We want a solar car for a six-in-one building kit, for children of eight and up who like to see sunlight move something. The same solar unit and the same motor unit have to come off the car and serve the other five models, so the child must be able to join and part them by hand. Anything that needs tools can be done at the factory. Say 50 N at most from two thumbs to close anything, and 20 N at most to pull the motor unit out of the car. The other models' plugs are already fixed: 2.5 mm round sockets for mast and legs, 4 x 3 mm sockets for flat legs, and 1.6 mm pins for the windmill's blades.

There's no battery. The power budget is 1 V and 75 mW in full sun. On a smooth floor it should do 1.5 m/s, and it should start by itself on a slope of 1 in 20. It should also run backwards if the child wants. The panel folds down over the car, can be aimed at a sun up to 40 degrees off overhead, and stays where it's put. With the panel raised upright, the car mustn't tip on a slope of 1 in 10. The drive should take 0.35 mN m at the driven axle, and the car should still run after falling off a table, about 80 cm.

Folded, it has to fit 80 x 55 x 45 mm, loose wires included, and weigh under 25 g. We plan 200,000 kits a year. I'd like the car's parts and factory work to cost no more than 1.50 dollars, so question every extra part. It has to pass EN 71-1.

## Design

**1. One gear stage, because the sun gives so little**

A 6 mm coreless motor gives about 0.95 mN m per ampere beyond 6 mA of idle current. At the panel's 75 mA that is 0.95 × 0.069 = 0.066 mN m.

On 9 mm wheel radius, a 25 g car on a 1 in 20 slope needs 0.245 N × 0.05 × 9 mm = 0.11 mN m. I allow 0.08 for rolling, so it needs 0.19 mN m.

- Direct drive gives a third of that.
- At 90 % efficiency the ratio must be at least 0.19 / (0.066 × 0.9) = 3.2.
- With 1 V on 3.5 ohms and 60 mA, the motor turns at (1 − 0.21) / 0.00095 = 832 rad/s. For 1.5 m/s the ratio may be 832 × 0.009 / 1.5 = 5 at most.
- A 20:1 worm would leave 0.37 m/s.

I take 4:1, as one spur pair with 8 and 32 teeth of module 0.3. It gives about 0.235 mN m at stall and 1.87 m/s at 60 mA. A second stage would only add parts and loss.

**2. The motor unit is the rear axle**

A gearbox built into the chassis would drag the chassis into all six models. A separate axle driven from a removable gearbox needs a coupling. So the gearbox is a pod of its own, and its through shaft carries the 18 mm rear wheels. The motor lies parallel to the shaft, above it.

Two stub wings stick out of the pod. The forward one plugs into the chassis, and both carry a 2.5 mm socket underneath, with a third in the belly. That belly socket hangs 1.4 mm above the floor, which is enough for smooth floors only.

**3. The shells set the gear centres**

Ball bearings or brass bushes don't fit the cost aim. The 1.5 mm steel shaft runs in half-round seats in the two ABS shells, 1.7 mm wide and 1.6 mm high. The car's weight holds the shaft at the top of its seats, so the motor stands 6.05 mm above their middle and the gears run at 6.0 mm.

The pinion's teeth are shifted outward by 0.9 modules, which makes them 0.67 mm thick at the pitch circle instead of 0.47. At 0.35 mN m the tooth force is 0.35 / 4.8 = 0.073 N, and the weaker teeth, the gear's, see 0.073 × 0.75 × 6 / (1.5 × 0.30²) = 2.4 MPa at the root.

**4. The motor must stay put in a fall**

Screws or a metal strap would cost parts. The can snaps between two barbed walls of the upper shell. Barbs soft enough for assembly could let it slip in a fall, so a forked rib of the lower shell passes the shaft and stands 0.1 mm under the can.

**5. A chassis that slides on and lets go**

The wing is 10.5 mm wide and 2.2 mm thick. It slides between two springy jaws onto a rigid shelf, and a key in a notch of its tip keeps the pod square. A 0.3 mm nib on each jaw, with 30 degree flanks, holds it. I estimate release at 13 N, under the 20 N limit.

The front wheels are 15 mm across, 36 mm ahead of the rear axle, on a plain steel shaft.

**6. Two hinges for the panel**

With one hinge, the panel's angle and its place are tied together: aiming it also moves its weight. A cranked link, 35 mm between its two bars, separates them. It hooks on the bumper's top bar and on a pin under the solar module.

Thumbscrews would hold an angle, but they add parts and loosen in use. Both ends of the link are therefore open clips that grip 2.8 mm bars by friction. The module weighs about 7.3 g, so at full stretch it loads the lower hinge with 0.072 N × 40 mm = 2.9 N mm, and the link adds a little. I estimate 6.3 N mm of grip there when new, at a friction of 0.3.

**7. Wires a child can connect**

Plugs or a switch would cost more than four springs. Each terminal is a close-wound spring, 4 mm across, and a bare wire end is pinched between its coils. Two springs are soldered to the panel and two to the motor's leads. Two 90 mm wires join the pairs, and swapping them reverses the car. Bare ends of 13 mm would be easy to grip, but they would stand over 5 mm out of the bezel and could prick a hand or an eye. So each end is stripped 4.5 mm: it passes through the 4 mm spring, and its tip stops about 0.9 mm inside the bezel's slot, or over 1 mm inside the pod's. A raised plus and minus mark the panel's poles. Shade is the only switch.

**Making 200,000 a year**

- *Shells, chassis, link, bezel, tray, adapters, wheels:* injection-moulded ABS, with walls of about 1.2 mm and draft. Snaps replace screws. Windows over most barbs and ledges let the mould form them without slides; only the hooks of the upper shell and bezel need slides.
- *Pinion and gear:* moulded acetal, for low friction.
- *Drive shaft:* headed from wire, with a 2.2 mm collar that stops the gear, and knurled under its press fits. Its nose end is necked to 1.3 mm, so the gear passes over that knurl untouched.
- *Front shaft:* cut from wire and knurled at both ends.
- *Terminal springs:* coiled from 0.5 mm plated wire.
- *Pads:* die-cut foam tape.
- *Bought:* the motor (6 x 12 mm, 1.2 V), the resin-coated panel (1 V, 75 mA, 34 x 27 mm) and the wire.

**Putting it together**

1. Push the front shaft through the chassis from the side and press on its wheels. Snap the link on the bumper.
2. Press the pinion on the motor. Press the gear up to its collar, then both adapters on the drive shaft.
3. Snap the motor into the upper shell, drop its two springs into their pockets, lay in the shaft, and press on the lower shell. Push on the rear wheels.
4. Slide the pod into the chassis.
5. Solder the springs to the panel. Stick the pads in the tray, lay the panel on them and snap on the bezel.
6. Snap the module on the link and connect the wires.

For service, a small screwdriver through the windows frees the hooks of pod and module.

**Check against the brief**

- *Size, 80 x 55 x 45 mm:* met. Folded, it is 70 mm long from the rear wing's tip to the front clip and 49.6 mm over the wheel caps. It is about 33 mm high. The link wires, tucked in as drawn, stay inside that.
- *Mass under 25 g:* met. The budget is 18.8 g; the parts may come out nearer 20.5 g, to be weighed.
- *1 V, 75 mW:* met by the panel's rating.
- *1.5 m/s and a start on 1 in 20:* met by calculation, at 1.87 m/s and 0.235 against 0.19 mN m. Rolling drag is an estimate, to be tested in sunlight.
- *Reverse:* met, by swapping the wires.
- *0.35 mN m:* met for the teeth, at 2.4 MPa against about 60 for acetal. The press fits are to be tested.
- *Aiming 40 degrees off overhead:* met. The folded panel slopes 14 degrees, and raising the link by 26 makes it 40. The wires reach to 45 degrees; with the panel turned to the ground they must come out first.
- *Panel stays put:* to be tested. The grip is about twice the load when new, but ABS relaxes with age and heat. If an aged clip no longer carries the load, its spring finger must be made thicker.
- *Upright on 1 in 10:* I estimate it stands at 10 degrees (1 in 5.7); to be tested. Swung further forward, the panel tips the car. That part of the swing serves other models.
- *Hand forces:* about 45 N to close pod or module and 13 N to pull the pod out, both estimates to be tested. The forces to snap the solar unit's clips on and off, and to push on the rear wheels, must still be worked out and measured.
- *80 cm fall:* to be tested.
- *Plugs of the other models:* drawn at 2.5 mm, 4 x 3.1 mm and 1.6 mm; draft takes about 0.1 mm off the sockets and blade pins toward their ends. The fit isn't shown: it must be tried with the kit's own mast, legs and blades, and the sockets or pins resized if they bind or hang loose.
- *EN 71-1:* to be tested. The bare wire tips stop inside the slots of bezel and pod. Before release samples must show that the springs hold such short ends, that a child can connect them, and that the insulation stops at the coils, so that the tips can't be pushed out.
- *1.50 dollars:* not costed. The motor, the panel, the mouldings and the factory work must be priced before release. The single gear stage, plastic shaft seats, friction hinges, snaps and missing switch serve it.
- *200,000 a year:* the processes suit it.

design.py (build123d, millimetres) builds the pieces and their assembly, and ends with product, the parts list, where each made piece names the folder of its shop programs. Its other words: bodies: what moves as one, the first standing still; joins: how the copies of a body hold; joints: a tree, each at 0 in the pose drawn; after: joints that move first; holds_by: the pair that keeps a setting, or hand, or load; lifted: off the floor for this move; stops: copies that meet at the end of a range; couples: gears, screws, belts and cables; rolls: how it runs on the floor; cables: drawn only; order: each copy with the way it comes from, and how far; show: about six seconds of the product at work; along: threaded on before the wire is fixed; yearly: how many are made in a year; spec: the ratings, loads, sizes and flows of such a product; drives: what moves each axis. Part 1 of 2:

FILE: design.py
"""Solar car of a six-in-one construction kit: a gearbox pod as rear axle, a chassis, and a solar module on a folding link."""
from functools import cache
from math import acos, atan2, cos, degrees, hypot, pi, radians, sin, tan

from build123d import *


# ---- Mouldings and fits
WALL, RIB, DRAFT, RIB_DRAFT = 1.2, 1.15, 1.0, 0.6
TIGHT, PEG_TIGHT, SHAFT_TIGHT, SPINDLE_TIGHT = 0.09, 0.02, 0.015, 0.01  # interference on the diameter: jaws, pegs between their ribs, shafts before knurling, the pinion between its flats
PLAY = 0.2  # clearance of running fits, on the diameter
SEAT_PLAY = 0.1  # up and down in the drive shaft's two seats, which set the gears' centres
LEAD, ROOT = 0.3, 0.3  # lead-in chamfers, radii in inside corners
PIN_D, PIN_L, BOSS_D = 1.5, 2.0, 3.6  # pins that locate two shells on each other
PIN_TIGHT, PIN_TAPER = 0.05, 2  # they are tight at the root only, so that a child's thumbs close the shells
HOOK_W, HOOK_T, HOOK_L, HOOK_BARB, HOOK_GAP = 4.5, 1.0, 4.2, 0.45, 0.1  # hooks that hold them together
HOOK_TAPER, HOOK_NOSE = 14, 0.7  # each narrows toward its barb; closing bends it 0.35, to 14 MPa (32 if its shell is held rigid)

# ---- Axes, in the car's frame: x forward from the rear axle, z up from the floor
REAR_R, FRONT_R, WHEELBASE = 9.0, 7.5, 36.0
SHAFT_D, SHAFT_POINT = 1.5, 0.2
BAR_X, BAR_Z, BAR_D = 46.0, 15.5, 2.8  # the bumper's top bar is the arm's hinge pin
MODULE_X, MODULE_Z, MODULE_SLOPE = 15.4, 25.2, 13.7  # middle of the window, on the seam
TILT_U, TILT_W = -2.9, -4.2  # the tilt pin, in the module's frame
ARM_RANGE, TILT_RANGE = (-2.7, 258), (-156, 0)

# ---- Gears and motor
GEAR_MODULE, PINION_TEETH, GEAR_TEETH, SHIFT = 0.3, 8, 32, 0.9
PINION_ADDENDUM, GEAR_ADDENDUM, TIP_CLEARANCE, BACKLASH = 0.7, 1.4, 0.4, 0.08  # in modules, but for the backlash
CENTRES = GEAR_MODULE * (PINION_TEETH + GEAR_TEETH) / 2 + SEAT_PLAY / 2  # the car's weight holds the shaft at the top of its seats, where the gears run at their true centres
RATIO = GEAR_TEETH / PINION_TEETH
GEAR_Y, GEAR_W, GEAR_HUB_D, GEAR_HUB_L = -7.0, 1.5, 4.0, 3.6
SHOULDER_D, SHOULDER_L = 2.2, 0.7  # the gear is pressed up to this collar of its shaft
PINION_Y, PINION_L, FLANGE_D, FLANGE_T, FLATS_TIGHT = -4.6, 4.0, 3.5, 1.0, 0.07
MOTOR_D, MOTOR_L, MOTOR_Y, SPINDLE_D, SPINDLE_L = 6.0, 12.0, -4.0, 0.8, 4.6  # 0612 coreless motor
SPRING_D, SPRING_WIRE, SPRING_L = 4.0, 0.5, 7.0  # close wound; the length is over its unground ends
BARE_D = 0.5  # a wire's twisted end, which parts two coils and lengthens the spring by as much
SPRING_SPARE = 0.5  # left in a pocket once the wire is in
SPRING_ROOM = SPRING_L + BARE_D + SPRING_SPARE

# ---- Pod, about the rear axle, seam at z = 0. Rows: y, half width, height of the top, of the crest, depth of the belly
POD_NOSE, POD_TAIL = -15.6, 17.0
POD_ROWS = [(-16, 5.5, 5.6, 6.0, 5.3), (-13, 7.5, 8.1, 8.7, 6.3), (-9, 8.9, 10.4, 11.1, 6.9), (-4, 9.7, 11.2, 11.8, 7.1), (1, 9.5, 10.9, 11.5, 6.9),
            (6, 8.6, 9.8, 10.6, 6.2), (10, 7.0, 8.4, 9.6, 5.4), (14, 5.6, 6.4, 7.9, 4.4), (17.4, 4.4, 4.4, 5.6, 3.6)]
BACK_SECTION, BELLY_SECTION = [(1, 0), (0.98, 0.6), (0.5, 1.3)], [(1, 0), (0.98, 0.8), (0.8, 1.2)]  # control points, as parts of half width and height
CREST_W, CREST_FROM, HUMP_W, HUMP_Y = 6.8, -12.8, 8.4, (-4.6, 7.5)
NOSE_WINDOW, TAIL_WINDOWS = (3.1, -13.2, -10.4), [(3.6, 9.8, 12.0), (3.0, 14.0, 15.8)]  # width, from y, to y
PINION_WINDOW_Y, PINION_WINDOW_R = -8.9, 2.4
MOTOR_SLOT_X, MOTOR_SLOT_Y = 1.1, (-3.0, 6.0)
CRADLE_Y, CRADLE_FOOT, CRADLE_T, BARB, BARB_PRESET = (-2.8, 2.4), 3.3, 1.1, 0.3, 0.1
SADDLE_W, SADDLE_Z, SADDLE_NOTCH, SADDLE_GAP = 5.2, (-6.0, 3.5), 2.2, 0.1  # the lower shell backs the motor, so that a fall leaves it in its barbs
POD_HOOK_X = 6.4
CROSS_BAR_Y, CROSS_BAR_Z, CROSS_BAR_D, CROSS_BAR_L = 13.0, 7.7, 2.0, 6.8
EAR_X, EAR_Y, EAR_H, EAR_R, EAR_FLOOR = 9.3, (3.9, 14.5), 5.3, 2.4, 1.6
POD_SPRING_X, POD_SPRING_Y, POD_SPRING_Z = 5.7, 5.4, 2.05
WIRE_SLOT_X, WIRE_SLOT_Y = 3.9, (7.0, 9.2)
NOSE_PIN, TAIL_PIN, PIN_RIB = (5.4, -12.2), (3.2, 15.0), 2.1  # each nose pin stands on a rib from the side wall
POD_PINS = [(s * x, y) for s in (-1, 1) for x, y in (NOSE_PIN, TAIL_PIN)]
WING_X, WING_W, WING_T, WING_R, WING_EDGE, WING_RIBS = 21.3, 10.5, 2.2, 4.0, 0.4, (11.4, 13.6)
WING_DIMPLE_X, WING_DIMPLE_D, WING_DIMPLE_DEPTH = 12.0, 2.8, 0.25
WING_SOCKET_X, WING_SOCKET_Z, WING_NOTCH = 17.0, -4.4, (1.2, 1.6)
DETENT_X, DETENT_DEPTH, DETENT_H, DETENT_ANGLE = 16.6, 0.3, 0.9, 30  # a nib at each jaw's free end drops into a notch in the wing, and lets go at a pull of 13 N
SOCKET_D, SOCKET_BORE, BELLY_SOCKET_Y, BELLY_SOCKET_Z = 4.6, 2.5, 2.0, -7.6  # for the kit's legs and mast
BELLY_WINDOWS = [(4.4, -8.8, -5.2), (3.6, 10.4, 12.6)]

# ---- Shafts, adapters and wheels
DRIVE_SHAFT_L, FRONT_SHAFT_L = 44.0, 38.0
NECK_D = 1.3  # the drive shaft's nose end, so that the gear passes over its knurl untouched
PEG_D, PEG_L, PEG_Y = 3.3, 3.2, 20.1
KEY_W, KEY_H, PEG_RIB_D, PEG_RIB_TIGHT = 1.0, 0.4, 0.6, 0.2  # a key on each peg drives its wheel, and three crush ribs hold it on
DISC_D, DISC_Y, STEP_D, COLLAR_D = 9.6, 16.1, 5.4, 4.6
REAR_Y, REAR_W, REAR_LUG_H, REAR_LUG_ANGLE, REAR_PHASE = 24.5, 4.0, 2.0, 57, 28.5
REAR_HUB_D = 6.2
REAR_DISH = (4.5, 6.6, 1.3, 0.3)  # dome radius, outer radius of the dish, its depth, the dome's rise
REAR_HOLE_D, REAR_HOLE_R, REAR_NOTCH = 3.3, 5.7, (81, 2.4, 0.7)  # notch: angle, width, depth
BLADE_PIN_D, BLADE_PIN_R, BLADE_PIN_ANGLE = 1.6, 5.6, 68  # the windmill's blades plug on these
FRONT_Y, FRONT_W, FRONT_HUB_D, FRONT_PHASE = 20.4, 3.0, 3.6, 5
FRONT_FLOAT = 0.35  # between each hub and the housing
FRONT_DISH = (3.2, 5.9, 1.2, 0.3)
FRONT_HOLE_D, FRONT_HOLE_R = 3.0, 4.3
TREAD_EDGE, FRONT_BACK_EDGE = 0.8, 0.45

# ---- Chassis, in the car's frame
SILL, DECK = 5.8, 10.4  # lower edge, and top of the spine
BLOCK_X, BLOCK_Y, BLOCK_TOP, BLOCK_R = (13.0, 24.8), 14.0, 12.2, 2.4
LEG_SOCKET_X, LEG_SOCKET_Y = (16.8, 20.8), (8.6, 11.7)
JAW_X, JAW_LEDGE, JAW_SLIT, JAW_BAY_Y = (15.6, 20.2), 0.9, 1.1, 7.5
SHELF_L, SHELF_W, GUIDE_GAP = 1.6, 5.2, 0.02  # a rigid shelf under the wing's tip; the gap at the mouth and at the key
HOUSING_HALF, HOUSING_Y, HOUSING_TOP, HOUSING_SHOULDER = 6.6, 15.9, 13.1, 8.2
WAIST_HALF, WAIST_Y = 5.3, 12.3
AXLE_WINDOW_W, AXLE_WINDOW_Y, AXLE_LIP_GAP = 2.8, (8.7, 10.6), 1.1
LEG_HOLE_D, LEG_HOLE_Y = 3.1, 13.2
DECK_WINDOW = (8.4, 4.8)  # the front clip dips into it
BUMPER_Y, BUMPER_FOOT, BUMPER_R = 10.2, 8.2, 2.3
CHEEK_Y, CHEEK_R, CHEEK_TIP, CHEEK_CHIN, CHEEK_ROOT = 2.3, 2.3, 7.4, 9.2, 7.9

# ---- Link
LINK_W, LINK_H, LINK_KNEE_X = 4.4, 3.5, 23.0
GROOVE_H, GROOVE_DEPTH, GROOVE_END = 1.2, 1.5, 3.0
POCKET_D = 2.6  # cores out the knee
# Each clip is a rigid hook, which bears 22 N at the stops, and a tapered spring finger. As moulded they reach into the bar by CLIP_PRESET, so it spreads them 0.3.
# The fingers bear 14 MPa seated, and 35 as they snap on. At a friction of 0.3 the arm holds 6.3 N mm against 3.1 of weight at worst, the tilt 2.8 against 0.3.
CLIP_PRESET, CLIP_LIPS, CLIP_LAND = (0.1, 0.2), 65, 0.1  # the lips' flats lie at this angle from the mouth
FINGER_TIP_T, SLIT_W = 1.15, 1.0
ARM_CLIP, TILT_CLIP = (3.2, 205, -2.05, 8.0, 2.6), (2.85, 180, -0.9, 9.0, 1.85)  # the hook's radius and back flat, the slit's place and length, the finger's root
HEEL = (-14.0, 4.0)  # on the knee, from the tilt pin, along and across the crank: the tray meets it at the end of the tilt

# ---- Module, about the middle of its window: u forward, seam at z = 0
MODULE_HALF, NOSE_U, TAIL_U = 17.0, 24.2, -28.2
NOSE_R, NOSE_CORNER, TAIL_R, TAIL_CORNER = 22.0, 11.0, 45.0, 10.5
BEZEL_H, BEZEL_CROWN, BEZEL_EDGE = 3.4, (230, 115), 1.2  # crown radii along and across
WINDOW_L, WINDOW_W, WINDOW_R = 32.8, 26.2, 1.0
TAIL_SLOT_U, TAIL_SLOT_Y, TAIL_SLOT_EDGE = (-21.1, -19.1), 4.1, 0.4
POLE_U, POLE_Y, POLE_L, POLE_W, POLE_H = -24.0, 7.5, 3.2, 0.9, 0.2  # the raised plus and minus behind the slots
TRAY_DEPTHS = [(-31, 4.0), (-17, 5.0), (-8, 5.0), (-1.5, 4.9), (5, 3.9), (14, 3.7), (26, 2.7)]  # u, depth
TRAY_EDGE = 2.6
CHANNEL_Y, CHANNEL_ROOF, TILT_WINDOW_L = 2.4, -2.4, 10.0
KEEL = [(-26, -4.0), (-17, -5.6), (1, -5.6), (18, -3.4)]
LONG_SLOTS_U, LONG_SLOTS_Y = (-8.0, 15.5), [(4.8, 6.4), (7.6, 10.5)]
CROSS_SLOT_U, CROSS_SLOT_Y, CROSS_SLOT_HOOK = (-12.0, -10.6), (4.6, 13.8), (11.8, -9.4)
CHANNEL_HOLES = [(-23.5, 5.5, 3.6), (-12.5, 4.2, 4.0), (8.5, 10.0, 3.8)]  # u, length, width
MODULE_PINS = [(u, s * y) for s in (-1, 1) for u, y in ((19.0, 7.0), (-23.3, 11.3))]
MODULE_HOOK_U, MODULE_HOOK_Y = -5.0, 14.9
PANEL_L, PANEL_W, PANEL_T, RESIN_H, RESIN_CROWN = 33.8, 27.0, 1.2, 1.8, (190, 110)
PANEL_SPRING_U, PANEL_SPRING_Y, PANEL_SPRING_Z = -17.4, 6.7, -1.2
LUG_L, LUG_W = 1.5, 1.8  # the tinned lugs on which the panel's springs are soldered
PAD_L, PAD_W, PAD_T, PAD_U, PAD_Y = 12.0, 7.5, 1.0, -2.0, 7.6

# ---- Places that follow from the sizes
MODULE_PLACE = Location((MODULE_X, 0, MODULE_Z), (0, MODULE_SLOPE, 0))
TILT_X, _, TILT_Z = (MODULE_PLACE * Pos(TILT_U, 0, TILT_W)).position
CRANK = degrees(atan2(TILT_Z - BAR_Z, LINK_KNEE_X - TILT_X))
MOTOR_Z = REAR_R + CENTRES
BARB_Z = CENTRES - ((BARB - BARB_PRESET) * (MOTOR_D - BARB + BARB_PRESET)) ** 0.5  # the barbs press the motor's can up against its seat
POD_HOOKS = [Location((s * POD_HOOK_X, 0, 0), -90 * s) for s in (-1, 1)]
MODULE_HOOKS = [Location((MODULE_HOOK_U, s * MODULE_HOOK_Y, 0), 90 - 90 * s) for s in (-1, 1)]
WAIST_FRONT = WHEELBASE + WAIST_HALF
CHEEK_BACK = (BAR_X - CHEEK_R * cos(radians(20)), BAR_Z + CHEEK_R * sin(radians(20)))
JAW_Y, LEDGE_Z = (WING_W - TIGHT) / 2, REAR_R - WING_T + TIGHT / 2
SIDES = (-1, 1)


def prism(x, y, z, r=0.0, lean=DRAFT):
    """A block over the spans x and y, with corners of radius r, that narrows from z[0] to z[1]."""
    with BuildPart() as p:
        with BuildSketch(Plane.XY.offset(z[0])):
            with Locations((sum(x) / 2, sum(y) / 2)):
                RectangleRounded(x[1] - x[0], y[1] - y[0], r) if r else Rectangle(x[1] - x[0], y[1] - y[0])
        extrude(amount=z[1] - z[0])
        if lean:
            draft([f for f in p.faces() if abs(f.normal_at().Z) < 0.5], Plane((0, 0, z[0]), z_dir=(0, 0, z[1] - z[0])), lean)
    return p.part


def post(x, y, d, z, lean=DRAFT):
    """A round post or core pin that narrows from z[0] to z[1]."""
    height, foot = abs(z[1] - z[0]), (Align.CENTER, Align.CENTER, Align.MIN)
    with BuildPart() as p:
        with Locations(Plane((x, y, z[0]), (0.6, 0.8, 0), (0, 0, z[1] - z[0]))):
            Cone(d / 2, d / 2 - height * tan(radians(lean)), height, align=foot) if lean else Cylinder(d / 2, height, align=foot)
    return p.part


def both(*solids, about=Plane.XZ):
    """The solids and their mirror images."""
    return [*solids, *(s.mirror(about) for s in solids)]


def across(y):
    """The sketch plane (x, z) at y; it faces -y."""
    return Plane.XZ.offset(-y)


def span(half, middle=0.0):
    return middle - half, middle + half


def shell_pin(x, y, way):
    """A tapered pin with a lead-in, standing on the seam."""
    with BuildPart() as p:
        add(post(x, y, PIN_D + PIN_TIGHT, (0, way * PIN_L), PIN_TAPER))
        chamfer(p.edges().sort_by(Axis.Z)[-1 if way > 0 else 0], LEAD)
    return p.part


def pin_socket(x, y, way):
    """A six-sided socket: its flats grip the round pin, and its corners take up the mouldings' scatter."""
    with BuildPart() as p:
        with BuildSketch(Plane.XY.shift_origin((x, y, 0))):
            RegularPolygon(PIN_D / 2, 6, major_radius=False)
        extrude(amount=way * (PIN_L + PLAY))
    return p.part


def hooks(places):
    """Tapered hooks that hang from the seam, each with a square barb toward the +y of its place."""
    tip = -HOOK_L - HOOK_NOSE
    with BuildPart() as p:
        with BuildSketch(Plane.YZ):
            Polygon((0, 0), (0, -HOOK_L), (HOOK_BARB, -HOOK_L), (HOOK_BARB, -HOOK_L - 0.15), (0, tip), (0.05 - HOOK_T, tip), (-HOOK_T, 0), align=None)
        extrude(amount=HOOK_W, both=True)
        add(prism(span(HOOK_W / 2), span(4), (0, tip), lean=HOOK_TAPER), mode=Mode.INTERSECT)
    return [place * p.part for place in places]


def hook_roots(places, reach):
    """The ribs that carry the hooks, up to the shell's roof."""
    return [place * prism(span(HOOK_W / 2 + 0.15), (-HOOK_T - 0.15, reach), (10, -1), lean=RIB_DRAFT) for place in places]


def catch_ledges(places):
    """The ledges in the other shell under which the barbs catch."""
    return [place * prism(span(HOOK_W / 2 + RIB), (HOOK_GAP - 0.05, 4), (-HOOK_L - 4, WALL - HOOK_L), lean=RIB_DRAFT) for place in places]


def catch_windows(places):
    """The openings under the ledges, through which the mould forms them and a small screwdriver frees the hooks."""
    back, below = -HOOK_T - HOOK_BARB - PLAY, -HOOK_L - 4
    steps = [(HOOK_BARB + PLAY, HOOK_GAP - HOOK_L), (HOOK_GAP + 0.07, WALL - HOOK_L)]
    return [place * prism(span(HOOK_W / 2), (back, front), (below, top)) for place in places for front, top in steps]


def detent(side, clear=0.0):
    """The wedge that is a jaw's nib, and with some clearance the wing's notch; z = 0 on the wing's top."""
    tip, root = WING_W / 2 - DETENT_DEPTH - clear, WING_W / 2 + 0.1
    land = 0.2
    flank = land + (root - tip) / tan(radians(DETENT_ANGLE))
    with BuildPart() as p:
        with BuildSketch(Plane((DETENT_X, 0, DETENT_H - WING_T + 2 * clear))):
            Polygon((-flank, side * root), (-land, side * tip), (land, side * tip), (flank, side * root), align=None)
        extrude(amount=DETENT_H + 3 * clear, dir=(0, 0, -1))
    return p.part


# ---------------------------------------------------------------- pod
@cache
def egg(column, inset=0.0):
    """Half of the pod's egg, lofted through POD_ROWS: column 2 the top, 3 the crest, 4 the belly; inset gives the room in it."""
    way, base = (-1, 0.3 * inset) if column == 4 else (1, -0.3 * inset)
    with BuildPart() as p:
        for before, row, after in zip(POD_ROWS[:1] + POD_ROWS, POD_ROWS, POD_ROWS[1:] + POD_ROWS[-1:]):
            half, high = (row[k] - inset * hypot(1, (after[k] - before[k]) / (after[0] - before[0])) for k in (1, column))
            high = way * high - base
            with BuildSketch(across(row[0])):
                with BuildLine():
                    side = [(x * half, base + z * high) for x, z in (BELLY_SECTION if way < 0 else BACK_SECTION)]
                    Bezier(*side, *((-x, z) for x, z in side[::-1]))
                    Line((-half, base), (half, base))
                make_face()
        loft()
        add(prism(span(20), (POD_NOSE + inset, POD_TAIL - inset), (base, way * 20)), mode=Mode.INTERSECT)
    return p.part


def spring_pocket(grow=0.0):
    """An arched pocket, open at the seam, into which a terminal spring drops with room to open."""
    r = (SPRING_D + PLAY) / 2 + grow
    with BuildPart() as p:
        with BuildSketch(across(POD_SPRING_Y - 1)):
            with Locations((POD_SPRING_X, POD_SPRING_Z - r)):
                SlotCenterToCenter(2 * r, 2 * r, rotation=90)
        extrude(amount=-SPRING_ROOM - 1.5)
        add(prism(span(5, POD_SPRING_X), span(SPRING_ROOM / 2 + grow + 0.05, POD_SPRING_Y + (SPRING_L + SPRING_SPARE) / 2), (-0.3, 6), lean=RIB_DRAFT), mode=Mode.INTERSECT)
    return p.part


def wire_slots(way):
    """The slots in which a wire reaches the coils of each spring."""
    return both(prism((WIRE_SLOT_X, 12), WIRE_SLOT_Y, (way * 11, -way), lean=RIB_DRAFT), about=Plane.YZ)


@cache
def upper_windows():
    """All openings of the upper shell that the mould forms from outside."""
    with BuildPart() as pinion_window:
        with BuildSketch(Plane((0, PINION_WINDOW_Y, 12), (1, 0, 0), (0, 0, -1))):
            Circle(PINION_WINDOW_R)
            Rectangle(6, 3, align=(Align.CENTER, Align.MAX), mode=Mode.INTERSECT)
        extrude(amount=5, taper=DRAFT)
    squares = [prism(span(w / 2), y, (12, 3.2)) for w, *y in (NOSE_WINDOW, *TAIL_WINDOWS)]
    motor_slot = prism((MOTOR_SLOT_X, MOTOR_D / 2 + 0.1), MOTOR_SLOT_Y, (12, CENTRES), lean=RIB_DRAFT)
    return [pinion_window.part, *squares, *both(motor_slot, about=Plane.YZ), *wire_slots(1)]


def cradle_wall():
    """One of the two barbed walls between which the motor snaps."""
    r = MOTOR_D / 2
    with BuildPart() as p:
        with BuildSketch(across(CRADLE_Y[0])):
            Polygon((r, 12), (r, CENTRES - 0.7), (r - BARB, BARB_Z), (r - BARB, BARB_Z - 0.4), (r + 0.1, CRADLE_FOOT), (r + CRADLE_T, CRADLE_FOOT), (r + CRADLE_T + 0.1, 12), align=None)
        extrude(amount=CRADLE_Y[1] - CRADLE_Y[0], dir=(0, 1, 0))
        add(prism(span(6), CRADLE_Y, (12, 0), lean=RIB_DRAFT), mode=Mode.INTERSECT)
    return p.part


def shaft_seat(grow=0.0):
    """Close toward the motor, and with a running fit's play along the seam, where the two shells may lie off each other."""
    with BuildPart() as p:
        with BuildSketch(across(0)):
            SlotOverall(SHAFT_D + PLAY + grow, SHAFT_D + SEAT_PLAY + grow)
        extrude(amount=DRIVE_SHAFT_L / 2, both=True)
    return p.part


def hub_rib(side, way, half):
    """A rib on that side of the gear's hub, with a lead-in at the seam; its notch clears the shaft."""
    face = GEAR_Y + side * (GEAR_HUB_L / 2 + PLAY)
    outline = [(0.4, -1), (0.4, 0), (0, 0.7), (-0.1, 12), (RIB + 0.1, 12), (RIB, -1)]
    with BuildPart() as p:
        with BuildSketch(Plane.YZ):
            Polygon(*((face + side * y, way * z) for y, z in outline), align=None)
        extrude(amount=half, both=True)
        add(prism(span(half), span(3, face), (way * 12, -way), lean=RIB_DRAFT), mode=Mode.INTERSECT)
        add(shaft_seat(PLAY), mode=Mode.SUBTRACT)
    return p.part


def motor_room():
    """The can's place, with a flat seat over it."""
    with BuildPart() as p:
        with BuildSketch(across(MOTOR_Y - PLAY / 2).shift_origin((0, MOTOR_Y - PLAY / 2, CENTRES))):
            Circle((MOTOR_D + PLAY) / 2)
            Rectangle(MOTOR_D + 1, MOTOR_D, mode=Mode.INTERSECT)
        extrude(amount=-MOTOR_L - PLAY)
    return p.part


def make_upper_shell():
    motor_top, motor_back = CENTRES + MOTOR_D / 2, MOTOR_Y + MOTOR_L
    with BuildPart() as crest:
        add(prism(span(CREST_W / 2), (CREST_FROM, 22), (3, 13), CREST_W / 2 - 0.4, 2))
        add(prism(span(HUMP_W / 2 + 0.2), HUMP_Y, (3, 13), 1.0, 2))
        add(egg(3), mode=Mode.INTERSECT)
    with BuildPart() as ears:
        add(prism(span(EAR_X), EAR_Y, (0, EAR_H), EAR_R))
        fillet(ears.faces().sort_by(Axis.Z)[-1].edges(), EAR_R - 0.2)
    with BuildPart() as cross_bar:
        with Locations((0, CROSS_BAR_Y, CROSS_BAR_Z)):
            Cylinder(CROSS_BAR_D / 2, CROSS_BAR_L, rotation=(0, 90, 0))
        fillet(cross_bar.edges().filter_by(GeomType.CIRCLE), CROSS_BAR_D / 2 - 0.2)
        split(bisect_by=Plane.XY.offset(CROSS_BAR_Z))
        extrude(cross_bar.faces().sort_by(Axis.Z)[0], amount=CROSS_BAR_Z - 4)
    with BuildPart() as room:  # what stays standing in it are the ribs and bosses
        add([egg(2, WALL), motor_room()])
        pocket_walls = [prism((POD_SPRING_X - SPRING_D / 2 - RIB - 0.2, 12), (WIRE_SLOT_Y[1] - 0.5, 20), (11, -1), lean=RIB_DRAFT),
                        prism((WIRE_SLOT_X + 0.3, 12), (EAR_Y[0], POD_SPRING_Y + 0.3), (11, -1), lean=RIB_DRAFT)]
        add([*both(cradle_wall(), *pocket_walls, about=Plane.YZ), *hook_roots(POD_HOOKS, HOOK_BARB + 0.15), hub_rib(-1, 1, GEAR_HUB_D / 2 + 0.5)], mode=Mode.SUBTRACT)
        add([post(x, y, BOSS_D + 0.2, (11, -1), RIB_DRAFT) for x, y in POD_PINS], mode=Mode.SUBTRACT)
        add(prism(span(MOTOR_SLOT_X + 0.3), (MOTOR_Y - 0.5, motor_back + 0.5), (12, motor_top)), mode=Mode.SUBTRACT)
        for y in (MOTOR_Y - (RIB + PLAY) / 2, motor_back + (RIB + PLAY) / 2):
            add(prism(span(MOTOR_D / 2 - 0.6), span(RIB / 2, y), (12, motor_top - 0.9), lean=RIB_DRAFT), mode=Mode.SUBTRACT)
    with BuildPart() as shell:
        add([egg(2), crest.part, ears.part, cross_bar.part])
        add(room.part, mode=Mode.SUBTRACT)
        add(both(spring_pocket(), about=Plane.YZ), mode=Mode.SUBTRACT)
        add(upper_windows(), mode=Mode.SUBTRACT)
        add([shaft_seat(), *(pin_socket(x, y, 1) for x, y in POD_PINS)], mode=Mode.SUBTRACT)
        add(hooks(POD_HOOKS))
    return shell.part


@cache
def lower_windows():
    """All openings of the lower shell that the mould forms from outside."""
    notch = prism((WING_X - WING_NOTCH[1], WING_X + 1), span(WING_NOTCH[0] / 2), (-3, 0))
    detents = [detent(side, PLAY / 4) for side in SIDES]
    return [*(prism(span(w / 2), y, (-8, -2)) for w, *y in BELLY_WINDOWS), *wire_slots(-1), notch, *detents, *catch_windows(POD_HOOKS)]


def wing_dimples():
    return [post(s * WING_DIMPLE_X, 0, WING_DIMPLE_D, (0.1, -WING_DIMPLE_DEPTH), 10) for s in SIDES]


def motor_saddle():
    """A forked rib that rises on both sides of the shaft to just under the middle of the motor's can."""
    middle = MOTOR_Y + MOTOR_L / 2
    with BuildPart() as notch:
        add(prism(span(SADDLE_NOTCH / 2), span(RIB, middle), (SADDLE_Z[1], -SADDLE_NOTCH / 2), lean=RIB_DRAFT))
        fillet(notch.faces().sort_by(Axis.Z)[0].edges().filter_by(Axis.Y), SADDLE_NOTCH / 2 - PLAY)
    with BuildPart() as p:
        add(prism(span(SADDLE_W / 2), span(RIB / 2 + 0.1, middle), SADDLE_Z, lean=RIB_DRAFT))
        add(notch.part, mode=Mode.SUBTRACT)
        with Locations((0, middle, CENTRES - SADDLE_GAP)):
            Cylinder(MOTOR_D / 2, MOTOR_L, rotation=(90, 0, 0), mode=Mode.SUBTRACT)
    return p.part


def make_lower_shell():
    skin = -WALL
    with BuildPart() as wings:  # solid up to their sockets, as the forward one carries the chassis
        add(prism(span(WING_X), span(WING_W / 2), (0, -WING_T), WING_R, 0))
        fillet(wings.faces().sort_by(Axis.Z)[0].edges(), LEAD)
        fillet(wings.faces().sort_by(Axis.Z)[-1].edges(), WING_EDGE)
        with BuildPart(mode=Mode.PRIVATE) as recess:
            add(prism(span(WING_X - RIB), span(WING_W / 2 - RIB), (-3, skin), WING_R - RIB))
            add(prism(span(WING_SOCKET_X), span(6), (0, -4)), mode=Mode.SUBTRACT)
        add([recess.part, *wing_dimples()], mode=Mode.SUBTRACT)
        add([prism(span(RIB / 2, s * x), span(WING_W / 2 - RIB), (skin, -WING_T - 0.25)) for s in SIDES for x in WING_RIBS])
        add([post(s * WING_SOCKET_X, 0, SOCKET_D, (skin / 2, WING_SOCKET_Z)) for s in SIDES])
        add([post(s * WING_SOCKET_X, 0, SOCKET_BORE, (WING_SOCKET_Z, skin)) for s in SIDES], mode=Mode.SUBTRACT)
    with BuildPart() as lugs:  # the floors of the spring pockets
        add(prism(span(EAR_X), EAR_Y, (0, -EAR_FLOOR), EAR_R))
        fillet(lugs.faces().sort_by(Axis.Z)[0].edges(), EAR_FLOOR - 0.4)
    with BuildPart() as room:  # ribs beside the gear's hub, seats under the springs, bosses
        add(egg(4, WALL))
        add([hub_rib(s, -1, 12) for s in SIDES], mode=Mode.SUBTRACT)
        seats = [prism((WIRE_SLOT_X + 0.3, 12), (EAR_Y[0], POD_SPRING_Y + 0.8), (-8, 1), lean=RIB_DRAFT),
                 prism((WIRE_SLOT_X - RIB, 12), (WIRE_SLOT_Y[1] - 0.5, 20), (-8, 1), lean=RIB_DRAFT)]
        add([*both(*seats, about=Plane.YZ), *catch_ledges(POD_HOOKS)], mode=Mode.SUBTRACT)
        pin_rib = prism((NOSE_PIN[0] - PIN_RIB / 2, 12), span(PIN_RIB / 2, NOSE_PIN[1]), (-8, 1), 0.6, RIB_DRAFT)
        add(both(pin_rib, post(*TAIL_PIN, BOSS_D + 0.2, (-8, 1), RIB_DRAFT), about=Plane.YZ), mode=Mode.SUBTRACT)
        add(post(0, BELLY_SOCKET_Y, SOCKET_D + 0.1, (-8, -3.4)), mode=Mode.SUBTRACT)
    with BuildPart() as shell:
        add([egg(4), wings.part, lugs.part, post(0, BELLY_SOCKET_Y, SOCKET_D, (-5, BELLY_SOCKET_Z))])
        add(room.part, mode=Mode.SUBTRACT)
        add(motor_saddle())
        add([*lower_windows(), shaft_seat(), post(0, BELLY_SOCKET_Y, SOCKET_BORE, (BELLY_SOCKET_Z, -4.5))], mode=Mode.SUBTRACT)
        add([shell_pin(x, y, 1) for x, y in POD_PINS])
    return shell.part


# ---------------------------------------------------------------- drive
def gear_outline(teeth, shift, addendum, dedendum, backlash=0.0):
    """Involute teeth of 20 degrees; the first points along +x."""
    alpha, pitch_r = radians(20), GEAR_MODULE * teeth / 2
    base_r, root_r, tip_r = pitch_r * cos(alpha), pitch_r + GEAR_MODULE * (shift - dedendum), pitch_r + GEAR_MODULE * (shift + addendum)
    thickness = GEAR_MODULE * (pi / 2 + 2 * shift * tan(alpha)) - backlash

    def flank(r, tooth, side):
        at = acos(min(base_r / r, 1))
        angle = 2 * pi * tooth / teeth + side * (thickness / 2 / pitch_r + tan(alpha) - alpha - tan(at) + at)
        return r * cos(angle), r * sin(angle)

    radii = (max(base_r, root_r + 0.05), (max(base_r, root_r) + tip_r) / 2, tip_r)
    with BuildSketch() as outline:
        with BuildLine():
            for k in range(teeth):
                for side in SIDES:
                    Line(flank(root_r, k, side), flank(radii[0], k, side))
                    ThreePointArc(*(flank(r, k, side) for r in radii))
                Line(flank(tip_r, k, -1), flank(tip_r, k, 1))
                Line(flank(root_r, k, 1), flank(root_r, k + 1, -1))
        make_face()
    return outline.sketch


def make_pinion():
    with BuildPart() as pinion:
        extrude(gear_outline(PINION_TEETH, SHIFT, PINION_ADDENDUM, GEAR_ADDENDUM + TIP_CLEARANCE), amount=PINION_L)
        add(post(0, 0, FLANGE_D, (0, FLANGE_T), 0))
        with BuildSketch():  # three flats in the bore are crushed by the spindle, and grip as a knurl would
            Circle((SPINDLE_D - SPINDLE_TIGHT) / 2)
            RegularPolygon((SPINDLE_D - FLATS_TIGHT) / 2, 3, major_radius=False, mode=Mode.INTERSECT)
        extrude(amount=PINION_L, mode=Mode.SUBTRACT)
        Cone(SPINDLE_D / 2 + LEAD / 2, SPINDLE_D / 4, LEAD + 0.05, align=(Align.CENTER, Align.CENTER, Align.MIN), mode=Mode.SUBTRACT)
    return pinion.part


def make_gear():
    with BuildPart() as gear:
        extrude(gear_outline(GEAR_TEETH, -SHIFT, GEAR_ADDENDUM, PINION_ADDENDUM + TIP_CLEARANCE, BACKLASH), amount=GEAR_W / 2, both=True)
        Cylinder(GEAR_HUB_D / 2, GEAR_HUB_L)
        fillet(gear.edges(Select.NEW), ROOT)
        chamfer([e for k in (0, -1) for e in gear.faces().sort_by(Axis.Z)[k].edges()], LEAD)
        Hole((SHAFT_D - SHAFT_TIGHT) / 2)
        add(post(0, 0, SHOULDER_D + PLAY / 2, (-GEAR_HUB_L / 2, SHOULDER_L - GEAR_HUB_L / 2), 0), mode=Mode.SUBTRACT)
        chamfer(gear.edges(Select.LAST).filter_by(GeomType.CIRCLE).sort_by(SortBy.RADIUS)[0], LEAD / 2)
    return gear.part


def make_motor():
    with BuildPart() as can:
        Cylinder(MOTOR_D / 2, MOTOR_L, align=(Align.CENTER, Align.CENTER, Align.MAX))
        fillet(can.edges().filter_by(GeomType.CIRCLE), LEAD)
        Hole(SPINDLE_D / 2 + 0.02, MOTOR_L - 2)
    return can.part


def make_motor_rotor():
    with BuildPart() as spindle:
        add(post(0, 0, SPINDLE_D, (2.05 - MOTOR_L, SPINDLE_L), 0))
        chamfer(spindle.edges().sort_by(Axis.Z)[-1], 0.1)
    return spindle.part


def drive_shaft_profile():
    """Radius and z, from the tail: the gear's shoulder, and the neck under the nose adapter."""
    r, neck, end, shoulder = SHAFT_D / 2, NECK_D / 2, DRIVE_SHAFT_L / 2, -GEAR_Y - GEAR_HUB_L / 2
    return [(0, -end), (r - SHAFT_POINT, -end), (r, SHAFT_POINT - end), (r, shoulder), (SHOULDER_D / 2, shoulder), (SHOULDER_D / 2, shoulder + SHOULDER_L), (r, shoulder + SHOULDER_L),
            (r, DISC_Y), (neck, DISC_Y + SHAFT_POINT), (neck, end - SHAFT_POINT), (neck - SHAFT_POINT, end), (0, end)]


def front_shaft_profile():
    r, end = SHAFT_D / 2, FRONT_SHAFT_L / 2
    return [(0, -end), (r - SHAFT_POINT, -end), (r, SHAFT_POINT - end), (r, end - SHAFT_POINT), (r - SHAFT_POINT, end), (0, end)]


def shaft(profile):
    with BuildPart() as p:
        with BuildSketch(Plane.XZ):
            Polygon(*profile, align=None)
        revolve(axis=Axis.Z)
    return p.part


def make_drive_shaft():
    return shaft(drive_shaft_profile())


def make_front_shaft():
    return shaft(front_shaft_profile())


def make_terminal_spring():
    with BuildPart() as spring:
        add(post(0, 0, SPRING_D, (0, SPRING_L), 0))
        add(post(0, 0, SPRING_D - 2 * SPRING_WIRE, (0, SPRING_L), 0), mode=Mode.SUBTRACT)
    return spring.part


def adapter(steps, shaft_d):
    """A wheel peg, z = 0 at the wheel's seat, on steps (diameter, length) that lead back toward the pod."""
    with BuildPart() as p:
        add(post(0, 0, PEG_D + PEG_TIGHT, (0, PEG_L), 0))
        chamfer(p.edges().sort_by(Axis.Z)[-1], LEAD)
        with PolarLocations((PEG_D + PEG_RIB_TIGHT - PEG_RIB_D) / 2, 3, 60):
            add(post(0, 0, PEG_RIB_D, (0, PEG_L - 1), 0))
            with Locations((0, 0, PEG_L - 1)):
                Cone(PEG_RIB_D / 2, 0.05, 0.6, align=(Align.CENTER, Align.CENTER, Align.MIN))
        add(prism((1, PEG_D / 2 + KEY_H), span(KEY_W / 2), (0, PEG_L - 0.6)))
        z = 0
        for d, length in steps:
            add(post(0, 0, d, (z - length, z)))
            if z:
                fillet(p.edges().filter_by_position(Axis.Z, z - 0.01, z + 0.01).sort_by(SortBy.RADIUS)[0], ROOT)
            z -= length
        add(post(0, 0, shaft_d - SHAFT_TIGHT, (z, DRIVE_SHAFT_L / 2 - PEG_Y), 0), mode=Mode.SUBTRACT)
        chamfer(p.faces().sort_by(Axis.Z)[0].inner_wires().edges(), LEAD)
    return p.part


def make_nose_adapter():
    return adapter([(STEP_D, PEG_Y - DISC_Y - RIB), (DISC_D, RIB)], NECK_D)


def make_tail_adapter():
    return adapter([(COLLAR_D, RIB)], SHAFT_D)


# ---------------------------------------------------------------- wheels: axis z, outer face at z = 0
def wheel(radius, width, dish, hub_d, hub_end, bore, floor, lug=0.0):
    """A dished wheel with a domed hub cap, hollow from behind."""
    dome_r, dish_r, depth, rise = dish
    lean = tan(radians(DRAFT))
    with BuildPart() as p:
        with BuildSketch(Plane.XZ) as profile:
            with BuildLine():
                TangentArc((0, rise), (dome_r, -depth), tangent=(1, 0))
                Polyline((dome_r, -depth), (dome_r + 0.2, -depth), (dish_r, 0), (radius - lean * width, 0), (radius, -width),
                         *([(radius - lean * lug, -width - lug)] if lug else []), (radius - RIB + lean * lug, -width - lug), (radius - RIB - lean * width, -WALL),
                         (dome_r + 0.6, -depth - WALL), (hub_d / 2 + lean * width, -depth - WALL), (hub_d / 2, -hub_end),
                         (bore / 2 + LEAD / 2, -hub_end), (bore / 2, LEAD - hub_end), (bore / 2, -floor), (0, -floor), (0, rise))
            make_face()
            fillet(profile.vertices().filter_by(lambda v: abs(v.Y) < 1e-6 and v.X > dome_r), TREAD_EDGE)
            fillet(profile.vertices().filter_by(lambda v: abs(v.Y + WALL) < 1e-6 and v.X > dome_r), ROOT)
            fillet(profile.vertices().filter_by(lambda v: abs(v.Y + depth + WALL) < 1e-6 and v.X < dome_r), ROOT)
            if not lug:
                fillet(profile.vertices().filter_by(lambda v: abs(v.Y + width) < 1e-6 and v.X > dome_r), FRONT_BACK_EDGE)
        revolve(axis=Axis.Z)
    return p.part


def wheel_holes(d, r, angle):
    return [post(r * cos(radians(a + angle)), r * sin(radians(a + angle)), d, (1, -3.2)) for a in (0, 120, 240)]


def rear_holes():
    return wheel_holes(REAR_HOLE_D, REAR_HOLE_R, REAR_LUG_ANGLE / 2)


def front_holes():
    return wheel_holes(FRONT_HOLE_D, FRONT_HOLE_R, 0)


def rim_notches():
    """The windmill's blades pass through the rim here."""
    angle, width, depth = REAR_NOTCH
    return [Rot(0, 0, a + angle) * prism((REAR_R - RIB - 0.3, REAR_R + 1), span(width / 2), (-REAR_W - 1, depth - REAR_W)) for a in (0, 120, 240)]


def make_rear_wheel():
    hub_end, hub_d = REAR_Y - PEG_Y, REAR_HUB_D
    with BuildPart() as p:
        add(wheel(REAR_R, REAR_W, REAR_DISH, hub_d, hub_end, PEG_D, hub_end - PEG_L - 0.1, REAR_LUG_H))
        with BuildSketch(Plane.XY.offset(-REAR_W)):  # the gaps between the three lugs
            with PolarLocations(0, 3, 60):
                half = radians(60 - REAR_LUG_ANGLE / 2)
                Polygon((6 * cos(half), -6 * sin(half)), (12 * cos(half), -12 * sin(half)), (12 * cos(half), 12 * sin(half)), (6 * cos(half), 6 * sin(half)), align=None)
        extrude(amount=-REAR_LUG_H - 1, mode=Mode.SUBTRACT)
        with BuildSketch(Plane.XZ) as spoke:
            Polygon((hub_d / 2 - 0.4, -WALL), (hub_d / 2 - 0.4, -hub_end), (REAR_R - 0.5, -hub_end), (REAR_R - 0.5, -0.8), (REAR_DISH[0], -REAR_DISH[2] - 0.5), align=None)
        rib = extrude(spoke.sketch, amount=RIB / 2, both=True, mode=Mode.PRIVATE)
        with PolarLocations(0, 3):
            add(rib)
        with PolarLocations(BLADE_PIN_R, 3, BLADE_PIN_ANGLE):
            add(post(0, 0, BLADE_PIN_D, (-REAR_DISH[2] - 0.1, -hub_end - 0.5)))
        keyway = prism((1, PEG_D / 2 + KEY_H + 0.1), span(KEY_W / 2 + 0.05), (-hub_end - 0.1, PEG_L - 0.4 - hub_end))
        add([keyway, *rear_holes(), *rim_notches()], mode=Mode.SUBTRACT)
    return p.part


def make_front_wheel():
    with BuildPart() as p:
        add(wheel(FRONT_R, FRONT_W, FRONT_DISH, FRONT_HUB_D, FRONT_Y - HOUSING_Y - FRONT_FLOAT, SHAFT_D - SHAFT_TIGHT, FRONT_Y - FRONT_SHAFT_L / 2))
        add(front_holes(), mode=Mode.SUBTRACT)
    return p.part


# ---------------------------------------------------------------- chassis
def end_rims(bar):
    """The edges round both ends of a bar that lies across the car, but for those on the sill."""
    ends = bar.faces().sort_by(Axis.Y)
    return [e for f in (ends[0], ends[-1]) for e in f.edges() if e.center().Z > SILL + 0.1]


def side_blocks(inset=0.0):
    """The two blocks behind the front axle, as one bar across; inset gives the room in them."""
    x = BLOCK_X[0] + inset, BLOCK_X[1] - inset
    with BuildPart() as p:
        add(prism(x, span(BLOCK_Y - inset), (SILL - inset, BLOCK_TOP - inset)))
        fillet(p.edges().filter_by(Axis.Y).group_by(Axis.Z)[-1], BLOCK_R - inset)
        if not inset:
            fillet(end_rims(p), 1.3)
    return p.part


def axle_housing(inset=0.0):
    """The arch over the front axle; inset gives the room in it."""
    half, foot = HOUSING_HALF - inset, SILL - inset
    shoulder = half - tan(radians(DRAFT)) * (HOUSING_SHOULDER - foot)
    with BuildPart() as p:
        with BuildSketch(across(0).shift_origin((WHEELBASE, 0, 0))):
            with BuildLine():
                Polyline((-shoulder, HOUSING_SHOULDER), (-half, foot), (half, foot), (shoulder, HOUSING_SHOULDER))
                crown = HOUSING_SHOULDER + (HOUSING_TOP - inset - HOUSING_SHOULDER) * 4 / 3
                Bezier((shoulder, HOUSING_SHOULDER), (shoulder - 0.12, crown), (0.12 - shoulder, crown), (-shoulder, HOUSING_SHOULDER))
            make_face()
        extrude(amount=HOUSING_Y + 1, both=True)
        add(prism(span(20, WHEELBASE), span(HOUSING_Y - inset), (foot, 20)), mode=Mode.INTERSECT)
        if not inset:
            fillet(end_rims(p), 0.4)
    return p.part


def bumper():
    with BuildPart() as p:
        with BuildLine() as path:
            half = [(WAIST_FRONT - 0.6, -BUMPER_Y, BUMPER_FOOT), (BAR_X, -BUMPER_Y, BUMPER_FOOT), (BAR_X, -BUMPER_Y, BAR_Z)]
            FilletPolyline(*half, *((x, -y, z) for x, y, z in half[::-1]), radius=BUMPER_R)
        with BuildSketch(Plane(half[0], (0, 0.6, 0.8), (1, 0, 0))):
            Circle(BAR_D / 2)
        sweep(path=path.wire())
        # The hidden quarter of each leg is square, so that the mould needs no slide
        flat = BAR_D / 2 - 0.1
        add(both(prism((BAR_X - flat, BAR_X), (BUMPER_Y - flat, BUMPER_Y), (BUMPER_FOOT + 0.8, BAR_Z - 0.8), lean=0)))
    return p.part


def cheek():
    """One of the two ribs that carry the bumper's bar; their round heads locate the link sideways."""
    with BuildPart() as slab:
        for end in (BAR_Z + CHEEK_R + 1, SILL):
            add(prism(span(10, BAR_X), (CHEEK_Y, CHEEK_Y + RIB + 0.1), (BAR_Z, end), lean=RIB_DRAFT))
    with BuildPart() as p:
        with BuildSketch(across(CHEEK_Y - 1)):
            with BuildLine():
                nose = (BAR_X + CHEEK_R, BAR_Z)
                Polyline(CHEEK_BACK, (WAIST_FRONT + 0.2, DECK), (WAIST_FRONT - 0.6, DECK), (WAIST_FRONT - 0.6, CHEEK_ROOT), (BAR_X + 0.3, CHEEK_TIP), (BAR_X + CHEEK_R - 0.35, CHEEK_CHIN), nose)
                ThreePointArc(nose, (BAR_X, BAR_Z + CHEEK_R), CHEEK_BACK)
            make_face()
        extrude(amount=-3)
        add(slab.part, mode=Mode.INTERSECT)
    return p.part


def wing_shelf():
    """The shelf under the wing's tip, and the key that enters its notch and holds the pod square."""
    back = WING_X - SHELF_L
    with BuildPart() as p:
        add(prism((back, WING_X + 0.5), span(SHELF_W / 2), (SILL, LEDGE_Z)))
        chamfer(p.faces().sort_by(Axis.Z)[-1].edges().sort_by(Axis.X)[0], LEAD / 2, LEAD)
        with BuildPart() as key:
            add(prism((back + LEAD, WING_X + 0.5), span(WING_NOTCH[0] / 2 - GUIDE_GAP), (LEDGE_Z, REAR_R - WING_EDGE), lean=RIB_DRAFT))
            chamfer(key.edges().filter_by(lambda e: abs(e.tangent_at().Z) > 0.9).group_by(Axis.X)[0], PLAY)
    return p.part


def shelf_window():
    return prism((WING_X - SHELF_L - 0.2, WING_X + 0.1), span(SHELF_W / 2 + 0.2), (DECK + 1, SILL), lean=RIB_DRAFT)

def over_jaws(x, y, floor):
    """Steel that comes down beside the jaws; all of it shares the face that grips the wing."""
    top = BLOCK_TOP + 1
    flare = tan(radians(RIB_DRAFT)) * (top - LEDGE_Z)
    return prism(x, (y[0] - flare, y[1] + flare), (top, floor), lean=RIB_DRAFT)


@cache
def chassis_windows():
    """All openings of the chassis that the mould forms from above."""
    with BuildPart() as axle_window:  # it ends in the half-round seat under the shaft
        add(prism(span(AXLE_WINDOW_W / 2, WHEELBASE), AXLE_WINDOW_Y, (HOUSING_TOP + 0.3, FRONT_R), lean=RIB_DRAFT))
        with Locations((WHEELBASE, sum(AXLE_WINDOW_Y) / 2, FRONT_R)):
            Cylinder((SHAFT_D + PLAY) / 2, AXLE_WINDOW_Y[1] - AXLE_WINDOW_Y[0] - 0.2, rotation=(90, 0, 0))
    inner = JAW_Y - JAW_LEDGE - 0.2
    return [*both(prism(LEG_SOCKET_X, LEG_SOCKET_Y, (BLOCK_TOP + 1, DECK)),
                  over_jaws((JAW_X[0] - 0.5, JAW_X[1] + 0.5), (inner, JAW_Y), LEDGE_Z),
                  *(over_jaws(x, (inner, JAW_BAY_Y - 0.2), SILL) for x in ((JAW_X[0] - JAW_SLIT, JAW_X[0]), (JAW_X[1], JAW_X[1] + JAW_SLIT))),
                  axle_window.part, post(WHEELBASE, LEG_HOLE_Y, LEG_HOLE_D, (HOUSING_TOP + 0.3, FRONT_R + 0.3), RIB_DRAFT)),
            shelf_window(), prism(span(DECK_WINDOW[0] / 2, WHEELBASE), span(DECK_WINDOW[1] / 2), (DECK + 1, REAR_R - 0.5))]


def make_chassis():
    below, gap_y, inner_x = SILL - 1, CHEEK_Y + RIB + 0.2, WAIST_HALF - RIB - 0.1
    with BuildPart() as block_room:
        add(side_blocks(RIB))
        add([prism(span(20, WHEELBASE / 2), y, (BLOCK_TOP, below), lean=RIB_DRAFT) for y in (span(JAW_Y + RIB + 0.05), *(span(RIB / 2 + 0.05, s * (JAW_BAY_Y + RIB / 2)) for s in SIDES))], mode=Mode.SUBTRACT)
    with BuildPart() as housing_room:
        add(axle_housing(RIB))
        add(prism(span(inner_x, WHEELBASE), span(AXLE_WINDOW_Y[1] - 0.2), (below, HOUSING_TOP)), mode=Mode.INTERSECT)
        add(prism(span(10, WHEELBASE), span(gap_y + RIB), (HOUSING_TOP, REAR_R)), mode=Mode.SUBTRACT)
        add(both(prism(span(AXLE_WINDOW_W / 2 + RIB + 0.1, WHEELBASE), (AXLE_WINDOW_Y[0] + 0.4, HOUSING_Y), (HOUSING_TOP, below))), mode=Mode.SUBTRACT)
    with BuildPart() as axle_slot:  # open below, round above the shaft
        with BuildSketch(across(AXLE_WINDOW_Y[1] - 0.15)):
            with Locations((WHEELBASE, FRONT_R - 1)):
                SlotCenterToCenter(2, SHAFT_D + PLAY, rotation=90)
        extrude(amount=-6)
    end_pockets = [prism(span(0.75, WHEELBASE + s * (inner_x - 0.55)), (AXLE_WINDOW_Y[1] + RIB, HOUSING_Y - RIB), (below, DECK)) for s in SIDES]
    with BuildPart() as p:
        add([side_blocks(), axle_housing()])
        add([over_jaws(span(8, sum(BLOCK_X) / 2), span(JAW_Y), DECK), prism(span(8, WHEELBASE), span(gap_y), (HOUSING_TOP + 1, DECK))], mode=Mode.SUBTRACT)
        add(prism((WHEELBASE - 9, WHEELBASE - WAIST_HALF + 0.1), span(WAIST_Y), (HOUSING_TOP, below)), mode=Mode.SUBTRACT)
        add(prism((BLOCK_X[1] - 2.5, WAIST_FRONT + 0.5), span(JAW_Y), (SILL, DECK)))  # the spine
        add(prism((WAIST_FRONT - 0.1, BAR_X), span(WAIST_Y), (below, HOUSING_TOP)), mode=Mode.SUBTRACT)
        add([block_room.part, housing_room.part, *both(*end_pockets)], mode=Mode.SUBTRACT)
        add(prism((WING_X + RIB + 0.2, WHEELBASE), span(JAW_Y - RIB), (below, REAR_R)), mode=Mode.SUBTRACT)
        # The wing slides in under the deck, through a close mouth and between two springy jaws with ledges and nibs, up to a stop
        add(prism((BLOCK_X[0] - 1, WING_X + 0.05), span(JAW_Y - 0.1), (below, REAR_R), lean=RIB_DRAFT), mode=Mode.SUBTRACT)
        add(prism((BLOCK_X[0] - 1, JAW_X[0] - 0.5), span(WING_W / 2 + GUIDE_GAP + 0.04), (below, REAR_R), lean=RIB_DRAFT), mode=Mode.SUBTRACT)
        add(both(prism(JAW_X, (JAW_Y - JAW_LEDGE, JAW_Y + 0.3), (LEDGE_Z, SILL), lean=0)))
        add([bumper(), *both(cheek())])
        add(chassis_windows(), mode=Mode.SUBTRACT)
        add(both(axle_slot.part, prism(span(AXLE_LIP_GAP / 2, WHEELBASE), span(1.4, sum(AXLE_WINDOW_Y) / 2), (below, FRONT_R), lean=0)), mode=Mode.SUBTRACT)
        add([wing_shelf(), *(Pos(0, 0, REAR_R) * detent(side) for side in SIDES)])
    return p.part


def clip_seat(back, y):
    """The room for a bar that lies at y: three flats bear on it, and the mouth between two of them opens toward +x."""
    r = BAR_D / 2
    lip, gap, _ = Vector(r, -CLIP_LAND).rotate(Axis.Z, CLIP_LIPS)
    mouth = [(lip, gap), (lip + LEAD, gap), (lip + LEAD + 3, gap + 3 * tan(radians(25)))]
    with BuildSketch() as s:
        Circle(r + 0.15)
        with Locations(*(Rot(0, 0, angle) * Pos(r, 0) for angle in (CLIP_LIPS, back, -CLIP_LIPS))):
            Rectangle(1, BAR_D, align=(Align.MIN, Align.CENTER), mode=Mode.SUBTRACT)
        Polygon(*mouth[::-1], *((along, -half) for along, half in mouth), align=None)
    return Pos(0, y) * s.sketch


def clip_finger(back, slit, length, thickness):
    """The spring on the -y side of a clip, with the block that ties it to the beam."""
    inner = slit - SLIT_W / 2
    root, tip = inner - thickness, inner - FINGER_TIP_T
    with BuildSketch() as s:
        Polygon((2.6, -0.5), (0.6, -0.5), (-0.4, inner), (1 - length, inner), (1 - length, -1), (-length - 5.5, -1), (-length - 1.5, root), (0.2 - length, root), (-1, tip), (2.6, tip), align=None)
        fillet(s.vertices().filter_by(lambda v: v.Y < tip - 0.1), 1.5)
        with BuildSketch(mode=Mode.INTERSECT):
            Rectangle(40, 20, align=(Align.MAX, Align.CENTER))
            Circle(-tip)
        add(clip_seat(back, CLIP_PRESET[1]), mode=Mode.SUBTRACT)
    return s.sketch


def make_link():
    """An I-section with a clip at each end; the origin is the front clip, and the width lies along z."""
    knee, top = (LINK_KNEE_X - BAR_X, 0), (TILT_X - BAR_X, TILT_Z - BAR_Z)
    crank = Location(top, 180 - CRANK)
    with BuildSketch() as outline:
        with BuildLine():
            FilletPolyline((0, 0), knee, top, radius=4)
            offset(amount=LINK_H / 2)
        make_face()
        Polygon((0, 0), (-1, ARM_CLIP[0] - 0.2), (-5, LINK_H / 2 - 0.1), align=None)
        with Locations(crank):
            Polygon((0, 0), (-0.5, TILT_CLIP[0] - 0.1), (-TILT_WINDOW_L / 2, 2.4), HEEL, (HEEL[0] - 4.5, -1.6), (HEEL[0], -1), align=None)
        for place, (hook_r, back, slit, length, thickness) in ((Location(), ARM_CLIP), (crank, TILT_CLIP)):
            with Locations(place):
                Circle(hook_r)
                Polygon((-1.1, 0), (-1.1, slit), (1 - length, slit), (1 - length, -6), (4, -6), (4, 0), align=None, mode=Mode.SUBTRACT)
                add(clip_seat(back, -CLIP_PRESET[0]), mode=Mode.SUBTRACT)
                add(clip_finger(back, slit, length, thickness))
                with Locations((-0.6, slit)):
                    SlotOverall(length - 0.6, SLIT_W, align=(Align.MAX, Align.CENTER), mode=Mode.SUBTRACT)
    with BuildSketch() as groove:
        with Locations((-GROOVE_END, 0)):
            SlotOverall(BAR_X - LINK_KNEE_X - GROOVE_END + 1, GROOVE_H, align=(Align.MAX, Align.CENTER))
        with Locations((knee[0] - 0.3, -0.3)):
            Circle(POCKET_D / 2)
    with BuildPart() as link:
        extrude(outline.sketch, amount=LINK_W / 2, both=True)
        with BuildSketch(*(Plane.XY.offset(s * LINK_W / 2) for s in SIDES)):
            add(groove.sketch)
        extrude(amount=GROOVE_DEPTH, both=True, mode=Mode.SUBTRACT)
    return link.part


# ---------------------------------------------------------------- solar module
def module_outline(inset=0.0):
    with BuildSketch() as s:
        Rectangle(80, 2 * (MODULE_HALF - inset))
        with Locations((TAIL_U + TAIL_R, 0)):
            Circle(TAIL_R - inset, mode=Mode.INTERSECT)
        with BuildSketch(mode=Mode.INTERSECT):
            with Locations((NOSE_U - NOSE_R, 0)):
                Circle(NOSE_R - inset)
                Rectangle(50, 50, align=(Align.MAX, Align.CENTER))
        corners = s.vertices().filter_by(lambda v: abs(v.Y) > 10)
        fillet(corners.filter_by(lambda v: v.X > 0), NOSE_CORNER - inset)
        fillet(s.vertices().filter_by(lambda v: abs(v.Y) > 10 and v.X < 0), TAIL_CORNER - inset)
    return s.sketch


def crown(height, radii):
    """A slab whose top is curved both ways, with these radii along and across."""
    along, over = radii
    half = MODULE_HALF + 3
    with BuildPart() as p:
        for u in (-32, 0, 32):
            top, sag = height - u ** 2 / (2 * along), half ** 2 / (2 * over)
            with BuildSketch(Plane.YZ.offset(u)):
                with BuildLine():
                    Bezier((-half, top - sag), (0, top + sag), (half, top - sag))
                    Polyline((half, top - sag), (half, -8), (-half, -8), (-half, top - sag))
                make_face()
        loft()
    return p.part


def tail_slots(way):
    return both(prism(TAIL_SLOT_U, (TAIL_SLOT_Y, 20), (way * 6, -way), lean=RIB_DRAFT))


def bezel_window():
    return prism(span(WINDOW_L / 2 + 0.2), span(WINDOW_W / 2 + 0.2), (BEZEL_H + 1, -0.5), WINDOW_R + 0.2, 4)


def panel_spring_rooms(way, grow=0.0):
    """Troughs in bezel and tray for the panel's two springs, with room for them to open."""
    with BuildPart() as p:
        with BuildSketch(Plane.YZ.offset(PANEL_SPRING_U - SPRING_ROOM - grow)):
            with Locations(*((s * PANEL_SPRING_Y, PANEL_SPRING_Z - way) for s in SIDES)):
                SlotCenterToCenter(2, SPRING_D + PLAY + 2 * grow, rotation=90)
        extrude(amount=SPRING_ROOM + 2 * grow + (PLAY / 2 if way > 0 else 1.5))
    return p.part


def pole_marks():
    """A raised plus behind one slot and a minus behind the other."""
    z = (BEZEL_H - 1.8, BEZEL_H + 1)
    with BuildPart() as p:
        add(both(prism(span(POLE_W / 2, POLE_U), span(POLE_L / 2, POLE_Y), z)))
        add(prism(span(POLE_L / 2, POLE_U), span(POLE_W / 2, POLE_Y), z))
        add(crown(BEZEL_H + POLE_H, BEZEL_CROWN), mode=Mode.INTERSECT)
    return p.part


def make_bezel():
    with BuildPart() as room:
        extrude(module_outline(WALL), amount=BEZEL_H, taper=DRAFT)
        add(crown(BEZEL_H - WALL, BEZEL_CROWN), mode=Mode.INTERSECT)
        add(prism(span(WINDOW_L / 2 + RIB), span(WINDOW_W / 2 + RIB), (BEZEL_H, -1)), mode=Mode.SUBTRACT)
        add([*both(prism((TAIL_SLOT_U[0] - RIB, -WINDOW_L / 2), (TAIL_SLOT_Y - RIB, 20), (BEZEL_H, -1))), *(post(u, y, BOSS_D, (BEZEL_H, -1)) for u, y in MODULE_PINS)], mode=Mode.SUBTRACT)
        add(hook_roots(MODULE_HOOKS, 2), mode=Mode.SUBTRACT)
    with BuildPart() as p:
        extrude(module_outline(), amount=BEZEL_H + 1, taper=2)
        add(crown(BEZEL_H, BEZEL_CROWN), mode=Mode.INTERSECT)
        fillet(p.faces().sort_by(Axis.Z)[-1].edges(), BEZEL_EDGE)
        add(bezel_window(), mode=Mode.SUBTRACT)
        fillet(p.edges(Select.NEW).filter_by(lambda e: e.position_at(0).Z > 1 and e.position_at(1).Z > 1), LEAD)
        add(tail_slots(1), mode=Mode.SUBTRACT)
        fillet(p.edges(Select.NEW).filter_by(lambda e: e.position_at(0.5).Z > 0.1), TAIL_SLOT_EDGE)
        add(pole_marks())
        add([room.part, panel_spring_rooms(1)], mode=Mode.SUBTRACT)
        add([*hooks(MODULE_HOOKS), *(shell_pin(u, y, -1) for u, y in MODULE_PINS)])
    return p.part


@cache
def tray_body(inset=0.0):
    """The tray's outer shape, deeper toward the tail; inset gives the room in it."""
    with BuildPart() as p:
        extrude(module_outline(inset), amount=8, taper=2)
        mirror(about=Plane.XY, mode=Mode.REPLACE)
        with BuildSketch(across(20)):
            with BuildLine():
                keel = Spline(*((u, inset - depth) for u, depth in TRAY_DEPTHS))
                Polyline(keel @ 1, (TRAY_DEPTHS[-1][0], 1), (TRAY_DEPTHS[0][0], 1), keel @ 0)
            make_face()
        extrude(amount=40, dir=(0, -1, 0), mode=Mode.INTERSECT)
        fillet(p.faces().sort_by(Axis.Z)[0].edges(), TRAY_EDGE - inset)
    return p.part
